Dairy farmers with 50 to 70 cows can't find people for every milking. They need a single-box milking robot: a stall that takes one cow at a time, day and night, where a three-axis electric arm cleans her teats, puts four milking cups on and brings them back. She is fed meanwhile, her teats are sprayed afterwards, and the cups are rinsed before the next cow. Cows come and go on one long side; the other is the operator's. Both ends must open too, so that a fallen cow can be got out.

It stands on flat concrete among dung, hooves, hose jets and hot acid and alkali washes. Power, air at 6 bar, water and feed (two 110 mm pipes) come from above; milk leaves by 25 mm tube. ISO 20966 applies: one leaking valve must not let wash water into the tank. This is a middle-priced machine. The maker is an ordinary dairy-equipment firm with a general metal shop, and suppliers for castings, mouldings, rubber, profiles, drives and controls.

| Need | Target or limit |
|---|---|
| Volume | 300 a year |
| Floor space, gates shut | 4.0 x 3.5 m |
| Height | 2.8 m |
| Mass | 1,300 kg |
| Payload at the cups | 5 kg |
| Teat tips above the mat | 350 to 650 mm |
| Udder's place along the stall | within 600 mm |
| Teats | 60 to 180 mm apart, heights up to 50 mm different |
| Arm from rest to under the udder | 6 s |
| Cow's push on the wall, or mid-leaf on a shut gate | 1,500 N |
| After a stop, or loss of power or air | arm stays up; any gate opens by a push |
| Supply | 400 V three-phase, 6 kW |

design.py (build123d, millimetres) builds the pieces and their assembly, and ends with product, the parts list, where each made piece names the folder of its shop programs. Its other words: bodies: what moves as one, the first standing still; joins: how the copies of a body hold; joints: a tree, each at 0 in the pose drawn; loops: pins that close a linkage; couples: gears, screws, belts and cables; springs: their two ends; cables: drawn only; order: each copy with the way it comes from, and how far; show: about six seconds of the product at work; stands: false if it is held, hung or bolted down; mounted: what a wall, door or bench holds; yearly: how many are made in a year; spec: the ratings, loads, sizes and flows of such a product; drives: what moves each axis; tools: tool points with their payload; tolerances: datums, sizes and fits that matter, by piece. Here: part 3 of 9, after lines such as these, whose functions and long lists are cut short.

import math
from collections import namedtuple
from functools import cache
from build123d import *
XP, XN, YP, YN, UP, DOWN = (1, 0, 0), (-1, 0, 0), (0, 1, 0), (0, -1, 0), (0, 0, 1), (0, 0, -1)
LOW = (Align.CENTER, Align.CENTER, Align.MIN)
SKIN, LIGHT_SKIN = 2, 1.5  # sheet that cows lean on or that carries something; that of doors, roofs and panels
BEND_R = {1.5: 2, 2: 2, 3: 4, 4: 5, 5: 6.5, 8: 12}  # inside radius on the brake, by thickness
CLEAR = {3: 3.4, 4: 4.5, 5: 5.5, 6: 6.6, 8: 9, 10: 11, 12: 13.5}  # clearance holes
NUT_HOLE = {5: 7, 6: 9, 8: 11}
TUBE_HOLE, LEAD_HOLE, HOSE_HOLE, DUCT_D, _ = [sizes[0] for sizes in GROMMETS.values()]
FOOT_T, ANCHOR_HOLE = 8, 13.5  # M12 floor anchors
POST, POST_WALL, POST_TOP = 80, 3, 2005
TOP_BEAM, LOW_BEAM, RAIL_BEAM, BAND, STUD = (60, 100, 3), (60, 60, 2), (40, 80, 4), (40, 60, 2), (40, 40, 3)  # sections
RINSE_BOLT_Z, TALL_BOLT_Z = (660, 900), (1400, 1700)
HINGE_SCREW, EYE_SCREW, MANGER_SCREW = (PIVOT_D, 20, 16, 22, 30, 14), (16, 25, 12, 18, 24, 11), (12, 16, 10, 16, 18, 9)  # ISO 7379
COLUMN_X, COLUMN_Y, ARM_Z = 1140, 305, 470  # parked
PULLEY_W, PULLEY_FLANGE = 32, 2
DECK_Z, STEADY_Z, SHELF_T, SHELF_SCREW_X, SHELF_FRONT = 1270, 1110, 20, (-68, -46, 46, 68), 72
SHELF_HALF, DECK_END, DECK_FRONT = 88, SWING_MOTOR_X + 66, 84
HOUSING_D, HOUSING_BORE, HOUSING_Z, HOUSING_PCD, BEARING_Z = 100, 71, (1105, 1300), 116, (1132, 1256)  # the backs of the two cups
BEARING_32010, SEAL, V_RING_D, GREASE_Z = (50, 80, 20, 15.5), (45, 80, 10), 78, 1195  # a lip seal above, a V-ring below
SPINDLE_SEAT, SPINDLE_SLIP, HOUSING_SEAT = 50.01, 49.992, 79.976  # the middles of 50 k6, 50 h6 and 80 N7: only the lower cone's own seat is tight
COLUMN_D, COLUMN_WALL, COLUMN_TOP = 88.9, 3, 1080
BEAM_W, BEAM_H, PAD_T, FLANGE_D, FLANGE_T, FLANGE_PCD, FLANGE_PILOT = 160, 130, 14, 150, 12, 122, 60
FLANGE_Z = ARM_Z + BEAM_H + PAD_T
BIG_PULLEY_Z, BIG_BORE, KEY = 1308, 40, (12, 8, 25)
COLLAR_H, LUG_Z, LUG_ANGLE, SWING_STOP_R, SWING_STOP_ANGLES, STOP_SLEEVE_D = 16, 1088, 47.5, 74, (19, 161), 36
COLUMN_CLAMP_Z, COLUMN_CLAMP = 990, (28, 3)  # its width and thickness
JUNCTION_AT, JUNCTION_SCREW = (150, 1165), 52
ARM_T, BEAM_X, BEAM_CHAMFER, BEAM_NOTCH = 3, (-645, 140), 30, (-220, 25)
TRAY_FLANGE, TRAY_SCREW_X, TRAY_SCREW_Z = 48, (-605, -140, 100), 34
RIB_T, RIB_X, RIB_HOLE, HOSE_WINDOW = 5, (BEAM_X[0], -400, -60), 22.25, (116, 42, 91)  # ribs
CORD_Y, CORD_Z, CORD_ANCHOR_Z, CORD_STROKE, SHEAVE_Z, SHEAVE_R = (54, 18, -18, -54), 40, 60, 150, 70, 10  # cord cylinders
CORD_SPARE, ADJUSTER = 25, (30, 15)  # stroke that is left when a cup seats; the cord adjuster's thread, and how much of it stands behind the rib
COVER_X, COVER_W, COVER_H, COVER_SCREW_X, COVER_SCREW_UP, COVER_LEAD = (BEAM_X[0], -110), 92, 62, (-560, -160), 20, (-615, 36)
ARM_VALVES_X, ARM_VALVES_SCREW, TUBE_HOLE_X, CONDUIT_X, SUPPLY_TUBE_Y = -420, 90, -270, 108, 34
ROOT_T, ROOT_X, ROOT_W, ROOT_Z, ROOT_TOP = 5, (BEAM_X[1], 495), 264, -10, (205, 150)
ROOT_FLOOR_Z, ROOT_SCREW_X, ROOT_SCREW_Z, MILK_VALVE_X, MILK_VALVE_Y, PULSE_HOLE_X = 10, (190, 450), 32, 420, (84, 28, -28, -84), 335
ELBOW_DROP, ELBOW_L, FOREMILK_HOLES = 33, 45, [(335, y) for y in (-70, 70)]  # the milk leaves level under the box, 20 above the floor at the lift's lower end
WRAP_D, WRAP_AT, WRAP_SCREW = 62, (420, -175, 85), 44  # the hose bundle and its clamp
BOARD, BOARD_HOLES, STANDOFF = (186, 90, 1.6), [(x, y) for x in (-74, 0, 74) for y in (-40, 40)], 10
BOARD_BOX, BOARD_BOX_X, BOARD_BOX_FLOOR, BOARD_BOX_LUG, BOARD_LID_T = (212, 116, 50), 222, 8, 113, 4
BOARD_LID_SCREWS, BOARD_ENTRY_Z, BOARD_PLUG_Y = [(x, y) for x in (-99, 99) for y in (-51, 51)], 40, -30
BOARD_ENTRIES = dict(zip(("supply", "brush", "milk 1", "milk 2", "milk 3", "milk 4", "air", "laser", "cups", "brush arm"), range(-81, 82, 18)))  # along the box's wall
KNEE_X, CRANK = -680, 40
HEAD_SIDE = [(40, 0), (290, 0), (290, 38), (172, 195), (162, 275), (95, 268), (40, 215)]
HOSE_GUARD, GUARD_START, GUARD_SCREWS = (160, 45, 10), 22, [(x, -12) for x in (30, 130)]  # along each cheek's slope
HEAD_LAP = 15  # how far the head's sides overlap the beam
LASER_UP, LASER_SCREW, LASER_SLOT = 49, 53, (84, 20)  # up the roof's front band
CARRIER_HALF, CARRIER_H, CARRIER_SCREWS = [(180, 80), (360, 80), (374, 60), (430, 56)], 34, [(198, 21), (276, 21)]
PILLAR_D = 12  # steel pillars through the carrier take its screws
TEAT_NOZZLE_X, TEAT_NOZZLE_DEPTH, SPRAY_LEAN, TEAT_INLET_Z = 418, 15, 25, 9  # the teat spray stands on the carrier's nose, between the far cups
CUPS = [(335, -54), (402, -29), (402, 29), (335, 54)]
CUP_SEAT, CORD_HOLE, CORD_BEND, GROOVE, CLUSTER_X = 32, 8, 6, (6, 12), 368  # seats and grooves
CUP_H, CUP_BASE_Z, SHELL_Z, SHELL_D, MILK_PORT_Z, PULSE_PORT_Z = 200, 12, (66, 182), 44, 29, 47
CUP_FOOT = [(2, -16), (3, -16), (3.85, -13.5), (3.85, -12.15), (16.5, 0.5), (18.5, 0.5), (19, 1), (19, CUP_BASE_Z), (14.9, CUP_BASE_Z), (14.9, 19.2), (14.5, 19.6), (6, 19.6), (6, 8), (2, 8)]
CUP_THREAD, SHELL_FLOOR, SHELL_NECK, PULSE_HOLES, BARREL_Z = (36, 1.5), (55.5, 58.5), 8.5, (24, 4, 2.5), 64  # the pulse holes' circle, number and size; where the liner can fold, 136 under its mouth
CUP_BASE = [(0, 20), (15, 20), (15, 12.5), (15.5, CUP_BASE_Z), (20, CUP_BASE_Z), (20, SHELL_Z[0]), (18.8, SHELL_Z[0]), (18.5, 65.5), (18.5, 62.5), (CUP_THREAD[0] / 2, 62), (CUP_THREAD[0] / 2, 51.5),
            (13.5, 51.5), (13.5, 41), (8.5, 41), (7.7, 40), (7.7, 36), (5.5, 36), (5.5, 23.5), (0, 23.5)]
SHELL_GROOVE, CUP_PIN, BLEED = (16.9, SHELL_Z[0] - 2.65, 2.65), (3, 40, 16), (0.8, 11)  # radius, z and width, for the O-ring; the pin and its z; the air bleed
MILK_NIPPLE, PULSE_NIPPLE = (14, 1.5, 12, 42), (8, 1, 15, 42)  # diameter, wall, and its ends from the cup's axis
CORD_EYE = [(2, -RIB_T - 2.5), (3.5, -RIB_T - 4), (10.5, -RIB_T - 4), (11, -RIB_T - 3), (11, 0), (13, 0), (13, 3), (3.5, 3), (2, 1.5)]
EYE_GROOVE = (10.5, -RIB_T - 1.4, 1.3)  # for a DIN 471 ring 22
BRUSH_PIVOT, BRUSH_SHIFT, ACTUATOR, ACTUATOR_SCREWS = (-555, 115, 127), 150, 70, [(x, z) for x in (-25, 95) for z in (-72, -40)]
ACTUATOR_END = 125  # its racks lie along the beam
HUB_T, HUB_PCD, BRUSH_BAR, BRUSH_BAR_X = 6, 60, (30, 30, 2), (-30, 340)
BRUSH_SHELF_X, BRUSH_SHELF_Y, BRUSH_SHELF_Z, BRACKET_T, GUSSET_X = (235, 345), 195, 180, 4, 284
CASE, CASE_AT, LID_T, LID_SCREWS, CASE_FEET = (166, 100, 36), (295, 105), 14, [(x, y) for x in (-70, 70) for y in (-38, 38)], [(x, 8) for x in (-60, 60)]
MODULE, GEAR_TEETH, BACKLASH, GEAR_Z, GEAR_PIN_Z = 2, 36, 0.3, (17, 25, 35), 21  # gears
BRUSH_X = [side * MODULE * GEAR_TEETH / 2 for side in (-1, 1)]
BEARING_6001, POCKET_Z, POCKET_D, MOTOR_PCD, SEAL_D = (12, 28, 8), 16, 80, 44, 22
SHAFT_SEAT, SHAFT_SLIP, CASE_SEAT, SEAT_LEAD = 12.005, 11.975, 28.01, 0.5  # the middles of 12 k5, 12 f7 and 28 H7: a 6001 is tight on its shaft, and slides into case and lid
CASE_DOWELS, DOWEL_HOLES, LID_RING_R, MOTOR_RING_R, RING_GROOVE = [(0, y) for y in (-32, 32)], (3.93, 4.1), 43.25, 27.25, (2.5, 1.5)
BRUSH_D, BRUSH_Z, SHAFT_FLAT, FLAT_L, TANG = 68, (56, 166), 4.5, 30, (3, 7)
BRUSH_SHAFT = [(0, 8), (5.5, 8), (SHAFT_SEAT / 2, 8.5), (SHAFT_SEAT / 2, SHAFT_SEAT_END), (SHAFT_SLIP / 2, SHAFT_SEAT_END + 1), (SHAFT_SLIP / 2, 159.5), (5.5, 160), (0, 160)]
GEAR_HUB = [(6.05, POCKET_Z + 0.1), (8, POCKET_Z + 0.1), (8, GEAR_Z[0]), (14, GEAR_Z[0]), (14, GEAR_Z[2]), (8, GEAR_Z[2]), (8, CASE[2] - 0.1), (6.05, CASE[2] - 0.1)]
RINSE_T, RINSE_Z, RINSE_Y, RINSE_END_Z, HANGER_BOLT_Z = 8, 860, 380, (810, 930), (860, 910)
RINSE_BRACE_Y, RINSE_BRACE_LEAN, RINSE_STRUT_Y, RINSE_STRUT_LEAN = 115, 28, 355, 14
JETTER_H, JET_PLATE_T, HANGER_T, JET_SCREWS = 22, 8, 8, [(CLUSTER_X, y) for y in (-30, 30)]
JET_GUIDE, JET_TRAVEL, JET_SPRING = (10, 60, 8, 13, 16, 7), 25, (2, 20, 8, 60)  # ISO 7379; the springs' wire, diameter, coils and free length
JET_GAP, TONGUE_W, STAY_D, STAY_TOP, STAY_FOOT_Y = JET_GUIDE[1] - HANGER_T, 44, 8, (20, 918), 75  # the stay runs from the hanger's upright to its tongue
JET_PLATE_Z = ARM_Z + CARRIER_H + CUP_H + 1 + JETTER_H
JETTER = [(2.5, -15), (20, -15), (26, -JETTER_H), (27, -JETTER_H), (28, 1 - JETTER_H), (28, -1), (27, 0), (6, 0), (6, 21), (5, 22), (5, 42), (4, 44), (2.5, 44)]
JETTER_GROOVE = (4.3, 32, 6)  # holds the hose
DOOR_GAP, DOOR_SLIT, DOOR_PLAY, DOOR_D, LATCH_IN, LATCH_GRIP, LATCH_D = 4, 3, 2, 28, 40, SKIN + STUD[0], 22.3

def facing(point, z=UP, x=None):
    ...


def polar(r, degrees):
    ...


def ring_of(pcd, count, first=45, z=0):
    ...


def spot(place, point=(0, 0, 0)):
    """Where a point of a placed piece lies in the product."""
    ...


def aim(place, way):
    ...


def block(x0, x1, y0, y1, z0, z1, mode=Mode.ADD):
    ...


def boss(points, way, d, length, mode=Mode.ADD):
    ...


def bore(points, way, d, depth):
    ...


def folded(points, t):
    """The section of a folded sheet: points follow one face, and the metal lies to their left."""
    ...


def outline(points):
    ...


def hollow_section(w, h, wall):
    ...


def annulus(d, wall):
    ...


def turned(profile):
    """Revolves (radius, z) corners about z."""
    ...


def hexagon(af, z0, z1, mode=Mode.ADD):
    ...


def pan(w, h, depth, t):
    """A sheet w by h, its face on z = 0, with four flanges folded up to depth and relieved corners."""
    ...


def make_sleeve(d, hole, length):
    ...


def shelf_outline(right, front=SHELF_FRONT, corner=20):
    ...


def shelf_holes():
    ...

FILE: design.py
def make_steady_plate():
    with BuildPart() as part:
        extrude(shelf_outline(SHELF_HALF), amount=SHELF_T)
        shelf_holes()
        bore([(*polar(SWING_STOP_R, a), 0) for a in SWING_STOP_ANGLES], UP, HINGE_SCREW[2], SHELF_T)
    return part.part


def housing_profile():
    (z0, z1), (low, high), r, seat = HOUSING_Z, BEARING_Z, HOUSING_D / 2 - 0.02, HOUSING_SEAT / 2
    points = [(seat + 1, z0), (r - 1, z0), (r, z0 + 1), (r, DECK_Z + SHELF_T), (65, DECK_Z + SHELF_T), (65, z1 - 0.5), (64.5, z1), (seat + 1, z1), (seat, z1 - 1), (seat, high),
              (HOUSING_BORE / 2, high), (HOUSING_BORE / 2, low), (seat, low), (seat, z0 + 1)]
    return [(r, z - z0) for r, z in points]


def make_bearing_housing():
    with BuildPart() as part:
        turned(housing_profile())
        bore(ring_of(HOUSING_PCD, 4, z=HOUSING_Z[1] - HOUSING_Z[0]), DOWN, CLEAR[6], HOUSING_Z[1] - DECK_Z - SHELF_T)
        bore([(0, 0, GREASE_Z - HOUSING_Z[0])], YP, 6, HOUSING_D / 2)
    return part.part


def spindle_profile():
    plug, seat, cone = COLUMN_D / 2 - COLUMN_WALL - 0.1, SPINDLE_SEAT / 2, BEARING_Z[0] - BEARING_32010[2]
    end, slip, land = BIG_PULLEY_Z + PULLEY_W - 0.5, SPINDLE_SLIP / 2, HOUSING_Z[1] - SEAL[2] - 1
    points = [(0, COLUMN_TOP - 25), (plug - 1, COLUMN_TOP - 25), (plug, COLUMN_TOP - 24), (plug, COLUMN_TOP), (COLUMN_D / 2, COLUMN_TOP), (COLUMN_D / 2, COLUMN_TOP + COLLAR_H),
              (V_RING_D / 2, COLUMN_TOP + COLLAR_H), (V_RING_D / 2, cone - 5), (V_RING_D / 2 - 1, cone - 4), (30, cone - 4), (30, cone - 1), (29, cone), (seat, cone), (seat, BEARING_Z[0]),
              (slip, BEARING_Z[0] + 2), (slip, land - 1.5), (slip - 1.5, land), (SEAL[0] / 2, land), (SEAL[0] / 2, BIG_PULLEY_Z - 2), (SEAL[0] / 2 - 0.5, BIG_PULLEY_Z),
              (BIG_BORE / 2 - 0.01, BIG_PULLEY_Z), (BIG_BORE / 2 - 0.01, end - 1), (BIG_BORE / 2 - 1, end), (0, end)]
    return [(r, z - COLUMN_TOP) for r, z in points]


def key_outline():
    with BuildSketch(Plane.YZ.offset(BIG_BORE / 2 - 5)) as key:
        with Locations((0, BIG_PULLEY_Z + PULLEY_W / 2 - COLUMN_TOP)):
            SlotOverall(KEY[2], KEY[0], rotation=90)
    return key.sketch


def make_spindle():
    with BuildPart() as part:
        turned(spindle_profile())
        extrude(key_outline(), amount=KEY[1], mode=Mode.SUBTRACT)
        bore([(0, 0, spindle_profile()[-1][1])], DOWN, 10, 26)
    return part.part


def make_pulley_key():
    with BuildPart() as part:
        extrude(key_outline(), amount=KEY[1])
    return part.part


def make_bearing_cup():
    """32010; its back lies on z = 0."""
    _, outside, _, wide = BEARING_32010
    with BuildPart() as part:
        turned([(33.55, 0), (outside / 2 - 1, 0), (outside / 2, 1), (outside / 2, wide), (38.05, wide)])
    return part.part


def make_bearing_cone():
    inside, _, wide, cup = BEARING_32010
    with BuildPart() as part:
        turned([(inside / 2, 0), (29, 0), (29, 1), (33.5 + 4.5 / cup, 1), (38, cup), (33, cup + 1.5), (33, wide), (inside / 2 + 1, wide), (inside / 2, wide - 1)])
    return part.part


def make_bearing_nut():
    """KM10, self-locking."""
    with BuildPart() as part:
        with BuildSketch():
            Circle(35)
            Circle(BEARING_32010[0] / 2, mode=Mode.SUBTRACT)
            with PolarLocations(35, 4):
                Rectangle(5, 6, mode=Mode.SUBTRACT)
        extrude(amount=11)
    return part.part


def make_lip_seal():
    inside, outside, wide = SEAL
    with BuildPart() as part:
        turned([(outside / 2, 0), (outside / 2, wide), (outside / 2 - 2, wide), (outside / 2 - 2, 2), (inside / 2 + 3, 2), (inside / 2 + 2, wide - 1), (inside / 2, wide - 1), (inside / 2, wide - 3), (inside / 2 + 1, 0)])
    return part.part


def make_v_ring():
    """Stretched onto the spindle, and turns with it; its lip is drawn a little into the housing's end."""
    r, high = V_RING_D / 2, HOUSING_Z[0] - COLUMN_TOP - COLLAR_H
    with BuildPart() as part:
        turned([(r - 0.9, 0), (r + 5, 0), (r + 4, 4.5), (r + 1.5, 5), (r + 7, high - 1), (r + 6, high + 0.2), (r - 0.9, 6)])
    return part.part


def make_grease_nipple():
    with BuildPart() as part:
        turned([(0, -6), (3, -6), (3, 0), (2.4, 3), (2.4, 6), (3.25, 7.5), (2.4, 10), (0, 10)])
        hexagon(7, 0, 3)
    return part.part


def make_column():
    with BuildPart() as part:
        extrude(annulus(COLUMN_D, COLUMN_WALL), amount=COLUMN_TOP - FLANGE_Z - FLANGE_T)
    return part.part


def flange_profile():
    plug, pilot, r = COLUMN_D / 2 - COLUMN_WALL - 0.1, FLANGE_PILOT / 2 - 0.03, FLANGE_D / 2
    return [(20, -5), (pilot - 1, -5), (pilot, -4), (pilot, 0), (r - 1, 0), (r, 1), (r, FLANGE_T - 1), (r - 1, FLANGE_T), (plug, FLANGE_T), (plug, FLANGE_T + 5), (plug - 1, FLANGE_T + 6), (20, FLANGE_T + 6)]


def make_column_flange():
    with BuildPart() as part:
        turned(flange_profile())
        bore(ring_of(FLANGE_PCD, 6, 0), UP, CLEAR[8], FLANGE_T)
    return part.part


def make_stop_lug():
    with BuildPart() as part:
        with BuildSketch():
            Circle(54)
            with Locations((60, 0)):
                RectangleRounded(50, 20, 4)
            Circle(COLUMN_D / 2 + 0.15, mode=Mode.SUBTRACT)
        extrude(amount=8)
    return part.part


def make_column_clamp():
    """A band whose ears, toward +x, its bolt draws together."""
    (wide, t), r = COLUMN_CLAMP, COLUMN_D / 2
    with BuildPart() as part:
        boss([(0, 0, 0)], UP, COLUMN_D + 2 * t, wide)
        block(0, r + 30, -2 - t, 2 + t, 0, wide)
        bore([(0, 0, 0)], UP, COLUMN_D, wide)
        block(0, r + 30, -2, 2, 0, wide, Mode.SUBTRACT)
        boss([(r + 18, -16, wide / 2)], YP, 8, 27)
        boss([(r + 18, y, wide / 2) for y in (-8 - t, 2 + t)], YP, 13, 6)
    return part.part


def make_junction_box():
    with BuildPart() as part:
        block(-42, 42, 0, 110, -55, 55)
        fillet(part.edges().filter_by(Axis.Y), 6)
        with BuildSketch(Plane.XZ.offset(-95)):  # the lid's seam
            Rectangle(90, 116)
            RectangleRounded(82, 108, 5, mode=Mode.SUBTRACT)
        extrude(amount=1, mode=Mode.SUBTRACT)
        lid_screws = [(x, 110, z) for x in (-33, 33) for z in (-46, 46)]
        bore(lid_screws, YN, 9, 3)
        boss([(x, y - 3, z) for x, y, z in lid_screws], YP, 7, 2.5)
        block(-JUNCTION_SCREW - 9, JUNCTION_SCREW + 9, 0, 5, -12, 12)
        bore([(side * JUNCTION_SCREW, 0, 0) for side in (-1, 1)], YP, CLEAR[6], 5)
        boss([(x, y, -55) for x in (-20, 20) for y in (40, 85)], DOWN, 22, 18)  # plugs
        block(-2, 2, 25, 100, -125, -55)  # the leads are tied to this fin
        bore([(-2, y, -112) for y in (32, 48, 77, 93)], XP, 6, 4)
    return part.part


# ---------------------------------------------------------------- arm

def beam_section():
    half, top = BEAM_W / 2, BEAM_W / 2 - BEAM_CHAMFER
    return [(half, 0), (half, BEAM_H - BEAM_CHAMFER), (top, BEAM_H), (-top, BEAM_H), (-half, BEAM_H - BEAM_CHAMFER), (-half, 0)]


def both_sides(points, half, d, wall):
    """Holes at these (x, z) through two walls whose outer faces lie at y = +-half."""
    for side in (-1, 1):
        bore([(x, side * half, z) for x, z in points], (0, -side, 0), d, wall)


def ring_groove(r, z, width):
    """Turned into the outside, down to radius r."""
    revolve(Plane.XZ * outline([(r, z), (r + 3, z), (r + 3, z + width), (r, z + width)]), Axis.Z, mode=Mode.SUBTRACT)


def make_beam():
    with BuildPart() as part:
        extrude(Plane.YZ.offset(BEAM_X[0]) * folded(beam_section(), ARM_T), amount=BEAM_X[1] - BEAM_X[0], dir=XP)
        block(BEAM_X[0], BEAM_NOTCH[0], -BEAM_W, BEAM_W, 0, BEAM_NOTCH[1], Mode.SUBTRACT)
        both_sides([(x, TRAY_SCREW_Z) for x in TRAY_SCREW_X], BEAM_W / 2, CLEAR[5], ARM_T)
        bore([(BRUSH_PIVOT[0] + x, BEAM_W / 2, BRUSH_PIVOT[2] + z) for x, z in ACTUATOR_SCREWS], YN, NUT_HOLE[6], ARM_T)
        bore([(ARM_VALVES_X + side * ARM_VALVES_SCREW, 0, BEAM_H) for side in (-1, 1)], DOWN, NUT_HOLE[5], ARM_T)
        bore([(TUBE_HOLE_X, 0, BEAM_H)], DOWN, HOSE_HOLE, ARM_T)
        bore([(CONDUIT_X, side * SUPPLY_TUBE_Y, BEAM_H) for side in (-1, 1)], DOWN, TUBE_HOLE, ARM_T)  # air and teat spray
        bore([(x, 0, BEAM_H) for x in (0, CONDUIT_X)], DOWN, 25.3, ARM_T)  # the column's drain; the conduit's gland
    return part.part


def make_beam_tray():
    half = BEAM_W / 2 - ARM_T
    with BuildPart() as part:
        extrude(Plane.YZ.offset(BEAM_X[0]) * folded([(-half, TRAY_FLANGE), (-half, 0), (half, 0), (half, TRAY_FLANGE)], ARM_T), amount=BEAM_X[1] - BEAM_X[0] - 2, dir=XP)
        both_sides([(x, TRAY_SCREW_Z) for x in TRAY_SCREW_X], half, NUT_HOLE[5], ARM_T)
        bore([(x, 0, 0) for x in TRAY_SCREW_X], UP, 14, ARM_T)  # drains
    return part.part


def make_beam_rib():
    """x across the beam, y up. One rib carries the cord cylinders, another the cords' eyes and adjusters."""
    inset, half = ARM_T * math.tan(math.radians(22.5)), BEAM_W / 2 - ARM_T
    side = [(half - 5, 20), (half - 5, TRAY_FLANGE + 4), (half, TRAY_FLANGE + 4), (half, BEAM_H - BEAM_CHAMFER - inset), (BEAM_W / 2 - BEAM_CHAMFER - inset, BEAM_H - ARM_T)]
    with BuildPart() as part:
        with BuildSketch() as rib:
            Polygon(*side, *[(-x, y) for x, y in side[::-1]], align=None)
            fillet(rib.vertices().filter_by_position(Axis.Y, 90, BEAM_H), 8)
            with Locations((0, HOSE_WINDOW[2])):
                RectangleRounded(*HOSE_WINDOW[:2], 12, mode=Mode.SUBTRACT)
        extrude(amount=RIB_T)
        bore([(y, CORD_Z, 0) for y in CORD_Y], UP, RIB_HOLE, RIB_T)
        bore([(y, CORD_ANCHOR_Z, 0) for y in CORD_Y], UP, 6, RIB_T)
    return part.part


def pad_profile():
    r, pilot = FLANGE_D / 2, FLANGE_PILOT / 2
    return [(pilot, 0), (r, 0), (r, PAD_T - 1), (r - 1, PAD_T), (pilot + 1, PAD_T), (pilot, PAD_T - 1)]


def make_flange_pad():
    with BuildPart() as part:
        turned(pad_profile())
        bore(ring_of(FLANGE_PCD, 6, 0), UP, 8, PAD_T)
    return part.part


def make_valve_cover():
    """Lies on its top."""
    middle = sum(COVER_X) / 2
    with BuildPart() as part:
        pan(COVER_X[1] - COVER_X[0], COVER_W, COVER_H, SKIN)
        both_sides([(x - middle, COVER_H - COVER_SCREW_UP) for x in COVER_SCREW_X], COVER_W / 2, CLEAR[5], SKIN)
        bore([(COVER_LEAD[0] - middle, -COVER_W / 2, COVER_H - COVER_LEAD[1])], YP, LEAD_HOLE, SKIN)  # lead and tubes of the brush arm
    return part.part


def make_cover_bracket():
    half = COVER_W / 2 - SKIN
    with BuildPart() as part:
        extrude(Plane.YZ * folded([(-half, 35), (-half, 0), (half, 0), (half, 35)], ARM_T), amount=15, both=True)
        both_sides([(0, COVER_SCREW_UP)], half, NUT_HOLE[5], ARM_T)
    return part.part


def make_arm_valves():
    with BuildPart() as part:
        block(-ARM_VALVES_SCREW - 8, ARM_VALVES_SCREW + 8, -30, 30, 0, 6)
        block(-72, 72, -30, 30, 6, 22)
        for x in range(-60, 61, 24):
            block(x - 10, x + 10, -30, 30, 22, 48)
        bore([(side * ARM_VALVES_SCREW, 0, 0) for side in (-1, 1)], UP, CLEAR[5], 6)
    return part.part


def make_conduit_gland():
    with BuildPart() as part:
        turned([(9, -11), (12.5, -11), (12.5, 0), (14, 0), (14, 6), (17, 8), (17, 34), (14.3, 34), (14.3, 12), (9, 12)])
        hexagon(30, 0, 6)
        bore([(0, 0, 0)], UP, 18, 6)
    return part.part


def make_root_plate():
    """x across the beam, y up."""
    with BuildPart() as part:
        with BuildSketch():
            with Locations((0, (ROOT_Z + ROOT_TOP[0] - 4) / 2)):
                RectangleRounded(ROOT_W - 2 * SKIN - 1, ROOT_TOP[0] - 4 - ROOT_Z, 4)
            with Locations((0, 72)):
                RectangleRounded(130, 90, 20, mode=Mode.SUBTRACT)
        extrude(amount=ROOT_T)
    return part.part


def make_root_floor():
    half, x0, z = ROOT_W / 2 - SKIN, ROOT_X[0] + ROOT_T, ROOT_FLOOR_Z
    with BuildPart() as part:
        extrude(Plane.YZ.offset(x0) * folded([(-half, ROOT_SCREW_Z + 14), (-half, z), (half, z), (half, ROOT_SCREW_Z + 14)], ARM_T), amount=ROOT_X[1] - x0 - 5, dir=XP)
        both_sides([(x, ROOT_SCREW_Z) for x in ROOT_SCREW_X], half, NUT_HOLE[5], ARM_T)
        bore([(MILK_VALVE_X, y, z) for y in MILK_VALVE_Y], UP, 22.3, ARM_T)
        bore([(PULSE_HOLE_X, 0, z), *[(x, y, z) for x, y in FOREMILK_HOLES]], UP, HOSE_HOLE, ARM_T)
        bore([(BOARD_BOX_X, side * BOARD_BOX_LUG, z) for side in (-1, 1)], UP, NUT_HOLE[5], ARM_T)
    return part.part


def make_root_cover():
    (x0, x1), (z0, z1), half, corner = ROOT_X, ROOT_TOP, ROOT_W / 2, BEND_R[SKIN] + SKIN + 0.5
    slope = Vector(x1 - x0, 0, z1 - z0)
    with BuildPart() as part:
        across = Plane((x0, 0, z0), x_dir=YP, z_dir=slope)
        extrude(across * folded([(half, -260), (half, 0), (-half, 0), (-half, -260)], SKIN), amount=slope.length - corner, dir=slope)
        for side in (-1, 1):  # the sides run on to the square back
            extrude(Plane.XZ.offset(side * half) * outline([(x1 - 60, z1 - 20), (x1 - corner - 2, z1 - 8), (x1 - SKIN - 0.5, z1 - 8), (x1 - SKIN - 0.5, ROOT_Z), (x1 - 60, ROOT_Z)]), amount=SKIN, dir=(0, side, 0))
        extrude(Plane.XZ * folded([(x1, ROOT_Z), (x1, z1), (x0, z0)], SKIN), amount=half - corner, both=True)
        block(x0 - 100, x1, -ROOT_W, ROOT_W, ROOT_Z - 200, ROOT_Z, Mode.SUBTRACT)
        extrude(Plane.XZ * outline([(x0 - 1.5, ROOT_Z), (x0 - 1.5, z0), (x0 - 100, z0), (x0 - 100, ROOT_Z)]), amount=ROOT_W, both=True, mode=Mode.SUBTRACT)
        both_sides([(x, ROOT_SCREW_Z) for x in ROOT_SCREW_X], half, CLEAR[5], SKIN)
        bore([(WRAP_AT[0] + side * WRAP_SCREW, -half, WRAP_AT[2]) for side in (-1, 1)], YP, NUT_HOLE[5], SKIN)
    return part.part


def make_milk_valve():
    """The inlet and the foremilk's drain point to -x; the outlet goes down through the floor."""
    with BuildPart() as part:
        turned([(0, -22), (7, -22), (7, -10), (11, -10), (11, 0), (23, 0), (23, 95), (16, 100), (16, 135), (0, 135)])
        boss([(0, 0, 75)], XN, 14, 48)
        boss([(0, 0, 35)], XN, 10, 40)
        bore([(0, 0, -22)], UP, 11, 103)
        bore([(0, 0, 75)], XN, 11, 48)
        bore([(-10, 0, 35)], XN, 4, 30)  # from the separator's cup, through a check valve
    return part.part


def make_milk_elbow():
    """In its valve's frame."""
    with BuildPart() as part:
        boss([(0, 0, -11)], DOWN, 20, ELBOW_DROP - 3)
        boss([(0, 0, -ELBOW_DROP)], XP, 14, ELBOW_L)
        bore([(0, 0, -11)], DOWN, 14, 11)
        bore([(0, 0, -11)], DOWN, 11, ELBOW_DROP - 5)
        bore([(0, 0, -ELBOW_DROP)], XP, 11, ELBOW_L)
    return part.part


def make_wrap_clamp():
    """The bundle runs along z; the foot lies toward +y."""
    wall = -ROOT_W / 2 - WRAP_AT[1]
    with BuildPart() as part:
        boss([(0, 0, -12)], UP, WRAP_D + 6, 24)
        block(-8, 8, 0, wall, -12, 12)
        block(-WRAP_SCREW - 9, WRAP_SCREW + 9, wall - 3, wall, -12, 12)
        block(-3, 3, -WRAP_D / 2 - 18, 0, -12, 12)  # the ears that its screw draws together
        boss([(-8, -WRAP_D / 2 - 11, 0)], XP, 10, 16)
        bore([(0, 0, -12)], UP, WRAP_D, 24)
        bore([(side * WRAP_SCREW, wall, 0) for side in (-1, 1)], YN, CLEAR[5], 3)
    return part.part


def make_board_box():
    """The leads go in through membranes in the wall at -y, which seal and grip them."""
    long, wide, high = BOARD_BOX
    with BuildPart() as part:
        with BuildSketch():
            RectangleRounded(long, wide, 7)
        extrude(amount=high)
        with BuildSketch(Plane.XY.offset(BOARD_BOX_FLOOR)):
            Rectangle(long - 6, wide - 6)
            with Locations(*BOARD_LID_SCREWS):
                RectangleRounded(11, 11, 3, mode=Mode.SUBTRACT)
        extrude(amount=high, mode=Mode.SUBTRACT)
        block(-BOARD_BOX_LUG - 7, BOARD_BOX_LUG + 7, -10, 10, 0, 4)
        bore([(side * BOARD_BOX_LUG, 0, 0) for side in (-1, 1)], UP, CLEAR[5], 4)
        bore([(x, y, high) for x, y in BOARD_LID_SCREWS], DOWN, 4, 14)
        bore([(x, y, BOARD_BOX_FLOOR) for x, y in BOARD_HOLES], DOWN, 3, 7)
        bore([(x, -wide / 2, BOARD_ENTRY_Z) for x in BOARD_ENTRIES.values()], YP, 10, 3)
    return part.part


def make_board_box_lid():
    """Its gasket is foamed in."""
    with BuildPart() as part:
        with BuildSketch():
            RectangleRounded(*BOARD_BOX[:2], 7)
            with Locations(*BOARD_LID_SCREWS):
                Circle(CLEAR[4] / 2, mode=Mode.SUBTRACT)
        extrude(amount=BOARD_LID_T)
    return part.part


def make_arm_board():
    with BuildPart() as part:
        with BuildSketch():
            Rectangle(*BOARD[:2])
            with Locations(*BOARD_HOLES):
                Circle(1.6, mode=Mode.SUBTRACT)
        extrude(amount=BOARD[2])
    return part.part


def make_standoff():
    with BuildPart() as part:
        hexagon(5.5, 0, STANDOFF)
        boss([(0, 0, 0)], DOWN, 3, 6)
        bore([(0, 0, STANDOFF)], DOWN, 3, 7)
    return part.part


def make_cord_cylinder():
    """ISO 6432, bore 25; the shoulder behind its nose lies on z = 0."""
    floor = -47 - CORD_STROKE
    with BuildPart() as part:
        turned([(0, floor - 17), (15, floor - 17), (15, floor), (13.25, floor), (13.25, -17), (15, -17), (15, 0), (11, 0), (11, 22), (5.05, 22), (5.05, -17), (12.5, -17), (12.5, floor), (0, floor)])
        block(-8, 8, -12, 12, floor - 41, floor - 17)
        bore([(-8, 0, floor - 29)], XP, 8, 16)
    return part.part


def make_cord_adjuster():
    """The cord passes through it and is knotted at its tip; z = 0 lies on the rib, under its lock nut."""
    length, out = ADJUSTER
    with BuildPart() as part:
        turned([(1.7, out - length), (2.5, out - length), (3, out - length + 0.5), (3, 0), (5, 0), (5, 4), (3, 4), (3, out), (5, out), (5, out + 6), (2.5, out + 6), (1.7, out + 4)])
    return part.part


def make_cord_piston():
    face = -17.1 - CORD_STROKE
    with BuildPart() as part:
        turned([(0, face - 29.8), (12.45, face - 29.8), (12.45, face), (5, face), (5, 50), (0, 50)])
    return part.part


def make_sheave_fork():
    with BuildPart() as part:
        block(-8, 8, -8, 8, 35, SHEAVE_Z + 6)
        block(-4.2, 4.2, -8, 8, SHEAVE_Z - 14, SHEAVE_Z + 6, Mode.SUBTRACT)
        boss([(-8, 0, SHEAVE_Z)], XP, 5, 16)
        bore([(0, 0, 35)], UP, 10, 18)
    return part.part


def make_sheave():
    with BuildPart() as part:
        turned([(2.55, -4), (SHEAVE_R + 2, -4), (SHEAVE_R + 2, -3), (SHEAVE_R - 1.5, -1), (SHEAVE_R - 1.5, 1), (SHEAVE_R + 2, 3), (SHEAVE_R + 2, 4), (2.55, 4)])
    return part.part


def make_cord_eye():
    with BuildPart() as part:
        turned(CORD_EYE)
        ring_groove(*EYE_GROOVE)
    return part.part


def make_circlip():
    r = EYE_GROOVE[0]
    with BuildPart() as part:
        extrude(annulus(2 * r + 5.6, 2.8), amount=1.2)
        block(0, 2 * r, -1.5, 1.5, 0, 1.2, Mode.SUBTRACT)
    return part.part


# ---------------------------------------------------------------- head and cups

def knee_line(side, x, beyond):
    """From x along the head, round the knee, to a place beyond the beam's end; side 1 lies outside the crank."""
    half = side * BEAM_W / 2
    end = Vector(*polar(half, CRANK + 90)) + Vector(*polar(BEAM_X[0] - KNEE_X + beyond, CRANK - 180))
    return [(x, half), (-half * math.tan(math.radians(CRANK / 2)), half), (end.X, end.Y)]


def guard_plane(side):
    """In the middle of a hose guard's thickness; x runs up the cheek's slope, y out from its edge."""
    low, high = [Vector(x, side * (BEAM_W - HOSE_GUARD[2]) / 2, z) for x, z in HEAD_SIDE[2:4]]
    return Plane(low + (high - low).normalized() * GUARD_START, x_dir=high - low, z_dir=YP)


def make_hose_guard():
    """Keeps the cups' hoses off the cheek's edge."""
    long, wide, t = HOSE_GUARD
    with BuildPart() as part:
        block(0, long, -wide / 2, wide / 2, -t / 2, t / 2)
        bore([(x, y, -t / 2) for x, y in GUARD_SCREWS], UP, 4, t)
    return part.part


def head_side(side):
    """A flat cheek that is bent back along the beam."""
    with BuildPart() as part:
        extrude(Plane.XZ.offset(-side * BEAM_W / 2) * outline(HEAD_SIDE), amount=ARM_T, dir=(0, side, 0))
        extrude(folded(knee_line(side, HEAD_SIDE[0][0] + 10, HEAD_LAP)[::-side], ARM_T), amount=BEAM_H, dir=UP)
        bore([(x, side * BEAM_W / 2, z) for x, z in CARRIER_SCREWS], (0, side, 0), 8.4, ARM_T)
        bore([spot(guard_plane(side).location, (x, y, side * HOSE_GUARD[2] / 2)) for x, y in GUARD_SCREWS], (0, side, 0), CLEAR[4], ARM_T)
    return part.part


def knee_plan(x, beyond):
    outer, inner = knee_line(1, x, beyond), knee_line(-1, x, beyond)
    with BuildSketch() as plan:
        Polygon(*outer, *inner[::-1], align=None)
        fillet(plan.vertices().sort_by_distance(outer[1])[0], 2 * BEND_R[ARM_T])
    return plan.sketch


def make_knee_top():
    with BuildPart() as part:
        extrude(knee_plan(HEAD_SIDE[0][0] + SKIN, 0), amount=ARM_T, dir=DOWN)
    return part.part


def make_outer_head_side():
    return head_side(1)


def make_inner_head_side():
    return head_side(-1)


def make_head_floor():
    with BuildPart() as part:
        extrude(knee_plan(CARRIER_HALF[0][0] - 2, -1), amount=ARM_T, dir=UP)
        bore([(x, 0, 0) for x in (80, 145)], UP, 20, ARM_T)  # drains
    return part.part


def laser_face():
    """The outer face of the roof's front band, at the laser's window."""
    (x0, z0), (x1, z1) = HEAD_SIDE[3:5]
    up = Vector(x1 - x0, 0, z1 - z0).normalized()
    return Plane(Vector(x0, 0, z0) + up * LASER_UP, x_dir=YP, z_dir=Vector(*YP).cross(up))


def make_teat_nozzle():
    """Its head leans forward, so that the cone passes ahead of the cups; the tube pushes into the banjo, from -x."""
    tip = (math.sin(math.radians(SPRAY_LEAN)), 0, math.cos(math.radians(SPRAY_LEAN)))
    with BuildPart() as part:
        turned([(0, -10), (3.4, -10), (4, -9.4), (4, 0), (6.5, 0), (6.5, 15), (0, 15)])
        hexagon(10, 15, 21)
        boss([(0, 0, TEAT_INLET_Z)], XN, 10, 22)
        boss([(0, 0, 19)], tip, 8, 12)
        bore([(-22, 0, TEAT_INLET_Z)], XP, 6, 13)
        bore([(-22, 0, TEAT_INLET_Z)], XP, 3, 22)
        bore([(0, 0, TEAT_INLET_Z - 2)], UP, 3.5, 13)
        bore([(0, 0, 19)], tip, 1.2, 12)
    return part.part


def make_carrier_pillar():
    with BuildPart() as part:
        turned([(0, 22), (4, 22), (4, 0), (PILLAR_D / 2 - 0.5, 0), (PILLAR_D / 2, 0.5), (PILLAR_D / 2, BEAM_W - 0.5), (PILLAR_D / 2 - 0.5, BEAM_W), (4, BEAM_W), (4, BEAM_W - 22), (0, BEAM_W - 22)])
    return part.part


def make_head_roof():
    with BuildPart() as part:
        extrude(Plane.XZ * folded([*HEAD_SIDE[3:], (HEAD_SIDE[0][0], BEAM_H)], SKIN), amount=BEAM_W / 2, both=True)
        with BuildSketch(laser_face()):
            RectangleRounded(*LASER_SLOT, 4)
            with GridLocations(2 * LASER_SCREW, 0, 2, 1):
                Circle(CLEAR[4] / 2)
        extrude(amount=-SKIN, mode=Mode.SUBTRACT)
    return part.part


def make_laser():
    """Looks along +z; its face lies on z = 0."""
    with BuildPart() as part:
        block(-62, 62, -22, 22, -56, 0)
        fillet(part.edges().filter_by(Axis.Z), 5)
        boss([(0, -8, -56)], DOWN, 15, 14)  # M12 plug
        bore([(side * LASER_SCREW, 0, 0) for side in (-1, 1)], DOWN, 4, 10)
    return part.part


def make_laser_window():
    with BuildPart() as part:
        with BuildSketch():
            RectangleRounded(LASER_SLOT[0] - 1, LASER_SLOT[1] - 1, 3.5)
        extrude(amount=SKIN)
    return part.part

def carrier_outline():
    with BuildSketch() as plan:
        Polygon(*[(x, -y) for x, y in CARRIER_HALF], *CARRIER_HALF[::-1], align=None)
        fillet(plan.vertices().group_by(Axis.X)[-1], 24)
        fillet(plan.vertices().filter_by_position(Axis.X, CARRIER_HALF[1][0] - 1, CARRIER_HALF[2][0] + 1), 14)
    return plan.sketch


def make_cup_carrier():
    """The cords run in grooves on its underside; each cord turns up over a radius."""
    seat, mouth = (CUP_SEAT - CORD_HOLE) / 2, CORD_HOLE + 2 * CORD_BEND
    with BuildPart() as part:
        extrude(carrier_outline(), amount=CARRIER_H, dir=UP)
        with Locations(*[(x, y, CARRIER_H - seat) for x, y in CUPS]):
            Cone(CORD_HOLE / 2, CUP_SEAT / 2, seat, align=LOW, mode=Mode.SUBTRACT)
        bore([(x, y, 0) for x, y in CUPS], UP, CORD_HOLE, CARRIER_H)
        bore([(x, y, 0) for x, y in CUPS], UP, mouth, GROOVE[1])
        fillet([edge for edge in part.edges().filter_by(GeomType.CIRCLE) if abs(edge.radius - CORD_HOLE / 2) < 0.01 and abs(edge.center().Z - GROOVE[1]) < 0.01], CORD_BEND - 0.01)
        for x, y in CUPS:
            block(CARRIER_HALF[0][0], x, y - GROOVE[0] / 2, y + GROOVE[0] / 2, 0, GROOVE[1], Mode.SUBTRACT)
        bore([(x, -BEAM_W / 2, z) for x, z in CARRIER_SCREWS], YP, PILLAR_D, BEAM_W)
        bore([(TEAT_NOZZLE_X, 0, CARRIER_H)], DOWN, 8, TEAT_NOZZLE_DEPTH)
    return part.part


def make_cup_foot():
    """The cord's knot lies in the recess."""
    with BuildPart() as part:
        turned(CUP_FOOT)
        bore([(0, -CUP_PIN[1] / 2, CUP_PIN[2])], YP, CUP_PIN[0], CUP_PIN[1])
    return part.part


def make_cup_base():
    """Milk leaves through the side, below the liner; the pulse enters the room round the liner's tail."""
    with BuildPart() as part:
        turned(CUP_BASE)
        bore([(0, -CUP_PIN[1] / 2, CUP_PIN[2])], YP, CUP_PIN[0], CUP_PIN[1])
        bore([(-MILK_NIPPLE[2], 0, MILK_PORT_Z)], XN, MILK_NIPPLE[0], 10)
        bore([(0, 0, MILK_PORT_Z)], XN, 10, 20)
        bore([(-PULSE_NIPPLE[2], 0, PULSE_PORT_Z)], XN, PULSE_NIPPLE[0], 10)
        bore([(-11, 0, PULSE_PORT_Z)], XN, 5, 10)
    return part.part


def nipple(d, wall, near, far, bleed=False):
    with BuildPart() as part:
        extrude(annulus(d, wall), amount=far - near)
        if bleed:
            bore([(0, 0, BLEED[1])], XP, BLEED[0], d)
    return part.part


def make_milk_nipple():
    """The bleed lets in the air that carries the milk away."""
    return nipple(*MILK_NIPPLE, bleed=True)


def make_pulse_nipple():
    return nipple(*PULSE_NIPPLE)


def shell_outside():
    """From the threaded spigot's end to the rim, with one degree of draft above the shoulder."""
    (z0, z1), r, spigot = SHELL_Z, SHELL_D / 2 - 1, CUP_THREAD[0] / 2
    return [(spigot - 1.2, SHELL_FLOOR[0]), (spigot, SHELL_FLOOR[0] + 1.2), (spigot, z0), (r, z0), (r + (z1 - z0) * math.tan(math.radians(1)), z1)]


def shell_inside():
    """From the rim down to the hole in the floor."""
    (z0, z1), (r, _) = SHELL_Z, shell_outside()[-1]
    return [(r - 2.2, z1), (SHELL_D / 2 - 3.1, z0 + 3), (15, z0 + 1.5), (14.8, SHELL_FLOOR[1]), (SHELL_NECK, SHELL_FLOOR[1]), (SHELL_NECK, SHELL_FLOOR[0])]


def shell_hollow():
    with BuildSketch(Plane.XZ) as hollow:
        Polygon((0, SHELL_Z[1]), *shell_inside(), (0, SHELL_FLOOR[0]), align=None)
        fillet([v for v in hollow.vertices() if v.X > SHELL_NECK + 1 and v.Y < SHELL_Z[1] - 1], 1)
    return hollow.sketch


def shell_lead_in():
    """Turned after moulding: it takes the gate's vestige away, and the liner's skirt slips over it."""
    r, top = shell_outside()[-1]
    return [(r - 0.6, top), (r + 0.3, top - 3), (r + 0.3, top)]


def make_cup_shell():
    with BuildPart() as part:
        turned([(0, SHELL_FLOOR[0]), *shell_outside(), (0, SHELL_Z[1])])
        revolve(shell_hollow(), Axis.Z, mode=Mode.SUBTRACT)
        ring_groove(*SHELL_GROOVE)
        bore(ring_of(*PULSE_HOLES[:2], z=SHELL_FLOOR[0]), UP, PULSE_HOLES[2], SHELL_FLOOR[1] - SHELL_FLOOR[0])
        revolve(Plane.XZ * outline(shell_lead_in()), Axis.Z, mode=Mode.SUBTRACT)
    return part.part


def make_liner():
    """As fitted, stretched by 8% between the shell's rim and floor."""
    (outer, rim), (inner, _), (low, high) = shell_outside()[-1], shell_inside()[0], SHELL_FLOOR
    with BuildPart() as part:
        turned([(5.5, 36), (7.5, 36), (8, 37.5), (8, 47), (10.3, low - 2), (10.3, low), (SHELL_NECK, low), (SHELL_NECK, high + 1), (12, BARREL_Z), (13.5, 120), (13.5, 172), (inner - 0.3, rim - 2), (inner - 0.3, rim),
                (outer - 0.7, rim), (outer - 0.7, rim - 14), (24.5, rim - 14), (26, rim - 4), (26, CUP_H - 3), (23, CUP_H), (11, CUP_H), (11, CUP_H - 2.5), (20, CUP_H - 3), (20, rim + 5),
                (11, 174), (11, 120), (9.5, BARREL_Z), (5.5, high + 1)])
    return part.part


# ---------------------------------------------------------------- brush arm

def make_actuator():
    half = ACTUATOR / 2
    with BuildPart() as part:
        block(-half, ACTUATOR_END, -half, half, -92, -8)
        chamfer(part.edges().filter_by(Axis.Z), 3)
        boss([(ACTUATOR_END, y, -56) for y in (-18, 18)], XP, 20, 40)  # shock absorbers, which also set the two ends
        bore([(x, -half, z) for x, z in ACTUATOR_SCREWS], YP, CLEAR[6], ACTUATOR)
        bore([(0, 0, -28)], UP, 20.1, 20)
        bore([(0, 0, -28)], UP, 36.1, 10)
    return part.part


def make_actuator_flange():
    with BuildPart() as part:
        turned([(0, -27.95), (18, -27.95), (18, -18.05), (10, -18.05), (10, -7.9), (ACTUATOR / 2, -7.9), (ACTUATOR / 2, 0), (0, 0)])
        bore(ring_of(HUB_PCD, 4), DOWN, 5, 7.9)
    return part.part


def make_brush_hub():
    with BuildPart() as part:
        with BuildSketch():
            Circle(HUB_PCD / 2 + 9)
        extrude(amount=HUB_T)
        bore(ring_of(HUB_PCD, 4), UP, CLEAR[5], HUB_T)
    return part.part


def make_brush_bar():
    with BuildPart() as part:
        extrude(hollow_section(*BRUSH_BAR), amount=BRUSH_BAR_X[1] - BRUSH_BAR_X[0])
    return part.part


def make_brush_bracket():
    (x0, x1), side = BRUSH_SHELF_X, BRUSH_BAR[0] / 2
    with BuildPart() as part:
        extrude(Plane.YZ.offset(x0) * folded([(BRUSH_SHELF_Y, BRUSH_SHELF_Z), (side, BRUSH_SHELF_Z), (side, HUB_T + 2)], BRACKET_T), amount=x1 - x0, dir=XP)
        chamfer(part.edges().filter_by(Axis.Z).group_by(Axis.Y)[-1].sort_by(Axis.X)[0], 40)
        bore([(CASE_AT[0] + z, CASE_AT[1] + x, BRUSH_SHELF_Z) for x, z in CASE_FEET], DOWN, CLEAR[6], BRACKET_T)
    return part.part


def make_brush_gusset():
    """The origin lies in the bracket's inside corner."""
    with BuildPart() as part:
        extrude(outline([(0, -52), (6, -52), (140, -6), (140, 0), (7, 0), (0, -7)]), amount=ARM_T, dir=UP)
    return part.part


def case_outline():
    with BuildSketch() as plan:
        RectangleRounded(*CASE[:2], 14)
    return plan.sketch


def lid_ring_band(width):
    """Along the O-ring between case and lid."""
    with BuildSketch() as band:
        SlotCenterToCenter(2 * BRUSH_X[1], 2 * LID_RING_R + width)
        SlotCenterToCenter(2 * BRUSH_X[1], 2 * LID_RING_R - width, mode=Mode.SUBTRACT)
    return band.sketch


def motor_ring_band():
    return Pos(BRUSH_X[0], 0, 0) * annulus(2 * MOTOR_RING_R + RING_GROOVE[0], RING_GROOVE[0])


def make_lid_ring():
    with BuildPart() as part:
        extrude(lid_ring_band(2), amount=1, both=True)
        fillet(part.edges().filter_by(Axis.Z, reverse=True), 0.95)
    return part.part


def bearing_seats(z, way):
    """For both brushes' outer rings, with a lead-in at the mouth."""
    mouths = [(x, 0, z) for x in BRUSH_X]
    bore(mouths, way, CASE_SEAT, BEARING_6001[2])
    with Locations(*[facing(mouth, way) for mouth in mouths]):
        Cone(CASE_SEAT / 2 + SEAT_LEAD, CASE_SEAT / 2, SEAT_LEAD, align=LOW, mode=Mode.SUBTRACT)


def make_gear_case():
    """The motor sits on z = 0, on the first brush's axis."""
    with BuildPart() as part:
        extrude(case_outline(), amount=CASE[2])
        bore([(x, 0, POCKET_Z) for x in BRUSH_X], UP, POCKET_D, CASE[2])
        bearing_seats(POCKET_Z, DOWN)
        bore([(x, 0, POCKET_Z) for x in BRUSH_X], DOWN, SEAL_D, BEARING_6001[2] + 1)
        bore([(BRUSH_X[0], 0, 0)], UP, SEAL_D, POCKET_Z)
        bore([(BRUSH_X[0] + x, y, 0) for x, y, _ in ring_of(MOTOR_PCD, 4)], UP, CLEAR[4], POCKET_Z)
        bore([(x, y, CASE[2]) for x, y in LID_SCREWS], DOWN, 5, 20)
        bore([(x, -CASE[1] / 2, z) for x, z in CASE_FEET], YP, 6, 18)
        bore([(x, y, CASE[2]) for x, y in CASE_DOWELS], DOWN, DOWEL_HOLES[0], 10)
        extrude(Plane.XY.offset(CASE[2]) * lid_ring_band(RING_GROOVE[0]), amount=RING_GROOVE[1], dir=DOWN, mode=Mode.SUBTRACT)
        extrude(motor_ring_band(), amount=RING_GROOVE[1], dir=UP, mode=Mode.SUBTRACT)
    return part.part


def make_gear_lid():
    with BuildPart() as part:
        extrude(case_outline(), amount=LID_T)
        bearing_seats(0, UP)
        bore([(x, 0, 0) for x in BRUSH_X], UP, SEAL_D, LID_T)
        bore([(x, y, 0) for x, y in LID_SCREWS], UP, CLEAR[5], LID_T)
        bore([(x, y, 0) for x, y in CASE_DOWELS], UP, DOWEL_HOLES[1], 8)
    return part.part


def involute_wheel(module, teeth, backlash):
    pitch = module * teeth / 2
    base, root, tip = pitch * math.cos(math.radians(20)), pitch - 1.25 * module, pitch + module

    def half_angle(r):
        roll = math.acos(base / max(r, base))
        return math.degrees((math.pi * module / 2 - backlash) / (2 * pitch) + math.tan(math.radians(20)) - math.radians(20) - math.tan(roll) + roll)
    edges, step = [], 360 / teeth
    for k in range(teeth):
        rise, fall, after = [[polar(r, middle * step + side * half_angle(r)) for r in (root, pitch, tip)] for middle, side in ((k, -1), (k, 1), (k + 1, -1))]
        edges += [Edge.make_three_point_arc(*rise), Edge.make_three_point_arc(rise[2], polar(tip, k * step), fall[2]), Edge.make_three_point_arc(*fall[::-1]), Edge.make_line(fall[0], after[0])]
    return Face(Wire(edges))


def make_brush_gear():
    with BuildPart() as part:
        extrude(Plane.XY.offset(GEAR_Z[1]) * involute_wheel(MODULE, GEAR_TEETH, BACKLASH / 2), amount=GEAR_Z[2] - GEAR_Z[1], dir=UP)
        turned(GEAR_HUB)
        bore([(0, 0, POCKET_Z)], UP, 2 * GEAR_HUB[0][0], CASE[2])
        bore([(-14, 0, GEAR_PIN_Z)], XP, 4, 28)
    return part.part


def make_brush_shaft():
    """The motor's tang drives it by the slot; the flat drives the brush."""
    back, front = BRUSH_SHAFT[0][1], BRUSH_SHAFT[-1][1]
    with BuildPart() as part:
        turned(BRUSH_SHAFT)
        block(-TANG[0] / 2, TANG[0] / 2, -7, 7, back, back + TANG[1], Mode.SUBTRACT)
        block(SHAFT_FLAT, 7, -7, 7, front - FLAT_L, front, Mode.SUBTRACT)
        extrude(Plane.XZ * outline([(SHAFT_FLAT, front - SEAT_LEAD), (SHAFT_FLAT, front), (SHAFT_FLAT - SEAT_LEAD, front)]), amount=7, both=True, mode=Mode.SUBTRACT)  # lead-in for the brush
        bore([(-7, 0, GEAR_PIN_Z)], XP, 4, 14)
        bore([(0, 0, front)], DOWN, 5, 16)
    return part.part


@cache
def make_brush():
    (z0, z1), end = BRUSH_Z, BRUSH_SHAFT[-1][1]
    with BuildPart() as part:
        turned([(0, z0), (17, z0), (17, z1 - 4), (20, z1 - 4), (20, z1), (0, z1)])
        for row in range(10):  # rings of tufts
            tufts = [polar(r, a + 15 * row + side) for a in range(0, 360, 30) for r, side in ((16, -9), (BRUSH_D / 2, -11), (BRUSH_D / 2, 11), (16, 9))]
            extrude(Plane.XY.offset(z0 + 1 + 10.4 * row) * outline(tufts), amount=8.4, dir=UP)
        bore([(0, 0, z0)], UP, 12.1, end - z0)
        block(SHAFT_FLAT + 0.05, 7, -7, 7, end - FLAT_L + 1, end)
        bore([(0, 0, end)], UP, CLEAR[5], z1 - end)
    return part.part


def make_brush_motor():
    with BuildPart() as part:
        turned([(0, -95), (30, -95), (30, 0), (SEAL_D / 2 - 0.05, 0), (SEAL_D / 2 - 0.05, 2), (6.05, 2), (6.05, -10), (8.05, -10), (8.05, -18), (0, -18)])
        bore(ring_of(MOTOR_PCD, 4), DOWN, 4, 11)
    return part.part


def make_brush_motor_cap():
    with BuildPart() as part:
        turned([(0, -120), (27, -120), (32, -115), (32, -95), (0, -95)])
    return part.part


def make_brush_motor_shaft():
    back = BRUSH_SHAFT[0][1]
    with BuildPart() as part:
        turned([(0, -17.95), (8, -17.95), (8, -10.05), (6, -10.05), (6, back - 0.5), (0, back - 0.5)])
        block(0.1 - TANG[0] / 2, TANG[0] / 2 - 0.1, -5.5, 5.5, back - 0.5, back + TANG[1] - 0.5)
    return part.part


def make_inner_ring():
    with BuildPart() as part:
        turned([(6, 0), (8.5, 0), (8.5, 2), (10, 2), (10, 6), (8.5, 6), (8.5, 8), (6, 8)])
    return part.part


def make_outer_ring():
    with BuildPart() as part:
        turned([(8.55, 0), (13.7, 0), (14, 0.3), (14, 7.7), (13.7, 8), (8.55, 8), (8.55, 6.03), (10.03, 6.03), (10.03, 1.97), (8.55, 1.97)])
    return part.part


def make_pin(d, length):
    with BuildPart() as part:
        turned([(0, 0), (0.4 * d, 0), (d / 2, 0.4), (d / 2, length - 0.4), (0.4 * d, length), (0, length)])
    return part.part


# ---------------------------------------------------------------- rinse head

def head_place():
    return Pos(COLUMN_X + KNEE_X, COLUMN_Y, ARM_Z) * Rot(0, 0, 180 - CRANK)


def rinse_plate(span, holes, d):
    """x across, y up from the floor."""
    with BuildPart() as part:
        with BuildSketch():
            with Locations((0, sum(span) / 2)):
                RectangleRounded(64, span[1] - span[0], 6)
        extrude(amount=RINSE_T)
        bore([(0, z, 0) for z in holes], UP, d, RINSE_T)
    return part.part


def make_rinse_plate():
    return rinse_plate((RINSE_BOLT_Z[0] - 22, RINSE_BOLT_Z[1] + 22), RINSE_BOLT_Z, CLEAR[8])


def make_rinse_end_plate():
    return rinse_plate(RINSE_END_Z, HANGER_BOLT_Z, 8)


def make_rinse_arm():
    with BuildPart() as part:
        extrude(hollow_section(*STUD), amount=RINSE_Y - POST - RINSE_T)
    return part.part


def leaning_tube(section, lean, foot, foot_lean):
    """Hangs along -z from a level face, leaning by lean; its foot is mitred, foot further down."""
    with BuildPart() as part:
        extrude(Plane.XY.offset(50) * hollow_section(*section), amount=-foot - 100)
        split(bisect_by=Plane((0, 0, 0), z_dir=(0, *polar(1, 90 - lean))), keep=Keep.BOTTOM)
        split(bisect_by=Plane((0, 0, -foot), z_dir=(0, *polar(1, 90 - foot_lean))), keep=Keep.TOP)
    return part.part


def brace_drop():
    return RINSE_Z - STUD[1] / 2 - FOOT_T


def make_rinse_brace():
    return leaning_tube(STUD, RINSE_BRACE_LEAN, brace_drop() / math.cos(math.radians(RINSE_BRACE_LEAN)), RINSE_BRACE_LEAN)


def make_rinse_strut():
    between = RINSE_BRACE_LEAN + RINSE_STRUT_LEAN
    gap = (RINSE_STRUT_Y - RINSE_BRACE_Y) * math.cos(math.radians(RINSE_BRACE_LEAN)) - STUD[0] / 2
    return leaning_tube(BRUSH_BAR, -RINSE_STRUT_LEAN, gap / math.sin(math.radians(between)), 90 - between)


def stay_ends():
    """On the tongue, and on the upright."""
    return Vector(spot(head_place(), (CLUSTER_X, STAY_FOOT_Y, JET_PLATE_Z + JET_PLATE_T + JET_GUIDE[1] - ARM_Z))), Vector(STAY_TOP[0], RINSE_Y + RINSE_T + HANGER_T, STAY_TOP[1])


def stay_plane():
    foot, top = stay_ends()
    return Plane(foot, x_dir=(top - foot).cross(Vector(*UP)), z_dir=top - foot)


def make_jet_stay():
    """Along z from its foot; each end is mitred to the face that it is welded to."""
    (foot, top), inward = stay_ends(), stay_plane().location.inverse()
    with BuildPart() as part:
        boss([(0, 0, -20)], UP, STAY_D, (top - foot).length + 40)
        for z, way in ((0, UP), ((top - foot).length, YP)):
            split(bisect_by=Plane((0, 0, z), z_dir=aim(inward, way)), keep=Keep.TOP)
    return part.part


def make_jet_hanger():
    back, low, half = RINSE_Y + RINSE_T, JET_PLATE_Z + JET_PLATE_T + JET_GAP, TONGUE_W / 2
    tongue = [spot(head_place(), (CLUSTER_X + x, y, 0))[:2] for x, y in ((-half, 150), (-half, -48), (half, -48), (half, 150))]
    with BuildPart() as part:
        extrude(Plane.YZ * folded([(back, RINSE_END_Z[1]), (back, low), (back + 22, low)], HANGER_T), amount=30, both=True)
        extrude(Plane.XY.offset(low) * outline([(-30, back + 22), (30, back + 22), *tongue, (-30, back + 56)]), amount=HANGER_T, dir=UP)
        bore([(0, back, z) for z in HANGER_BOLT_Z], YP, CLEAR[8], HANGER_T)
        bore([spot(head_place(), (x, y, low - ARM_Z)) for x, y in JET_SCREWS], UP, JET_GUIDE[0] + 0.5, HANGER_T)
    return part.part


def make_jet_spring():
    wire, outer, _, _ = JET_SPRING
    return make_sleeve(outer, outer - 2 * wire, JET_GAP)


def make_jet_plate():
    """In the head's frame."""
    with BuildPart() as part:
        with BuildSketch() as plate:
            Polygon((309, -88), (428, -46), (428, 46), (309, 88), align=None)
            fillet(plate.vertices(), 14)
        extrude(amount=JET_PLATE_T)
        bore([(x, y, 0) for x, y in CUPS], UP, 12.5, JET_PLATE_T)
        bore([(x, y, 0) for x, y in JET_SCREWS], UP, 8, JET_PLATE_T)
    return part.part


def make_jetter():
    with BuildPart() as part:
        turned(JETTER)
        ring_groove(*JETTER_GROOVE)
    return part.part


# ---------------------------------------------------------------- doors

def door(width, height, pivots=()):
    """Its face lies on z = 0; x runs from the hinged side, y up from its middle."""
    w, h = width - 2 * DOOR_GAP, height - 2 * DOOR_SLIT
    with BuildPart() as part:
        pan(w, h, DOOR_D, LIGHT_SKIN)
        if pivots:
            both_sides(pivots, h / 2, 12, LIGHT_SKIN)
        bore([(width / 2 - LATCH_IN, 0, 0)], UP, LATCH_D, LIGHT_SKIN)
    return part.part
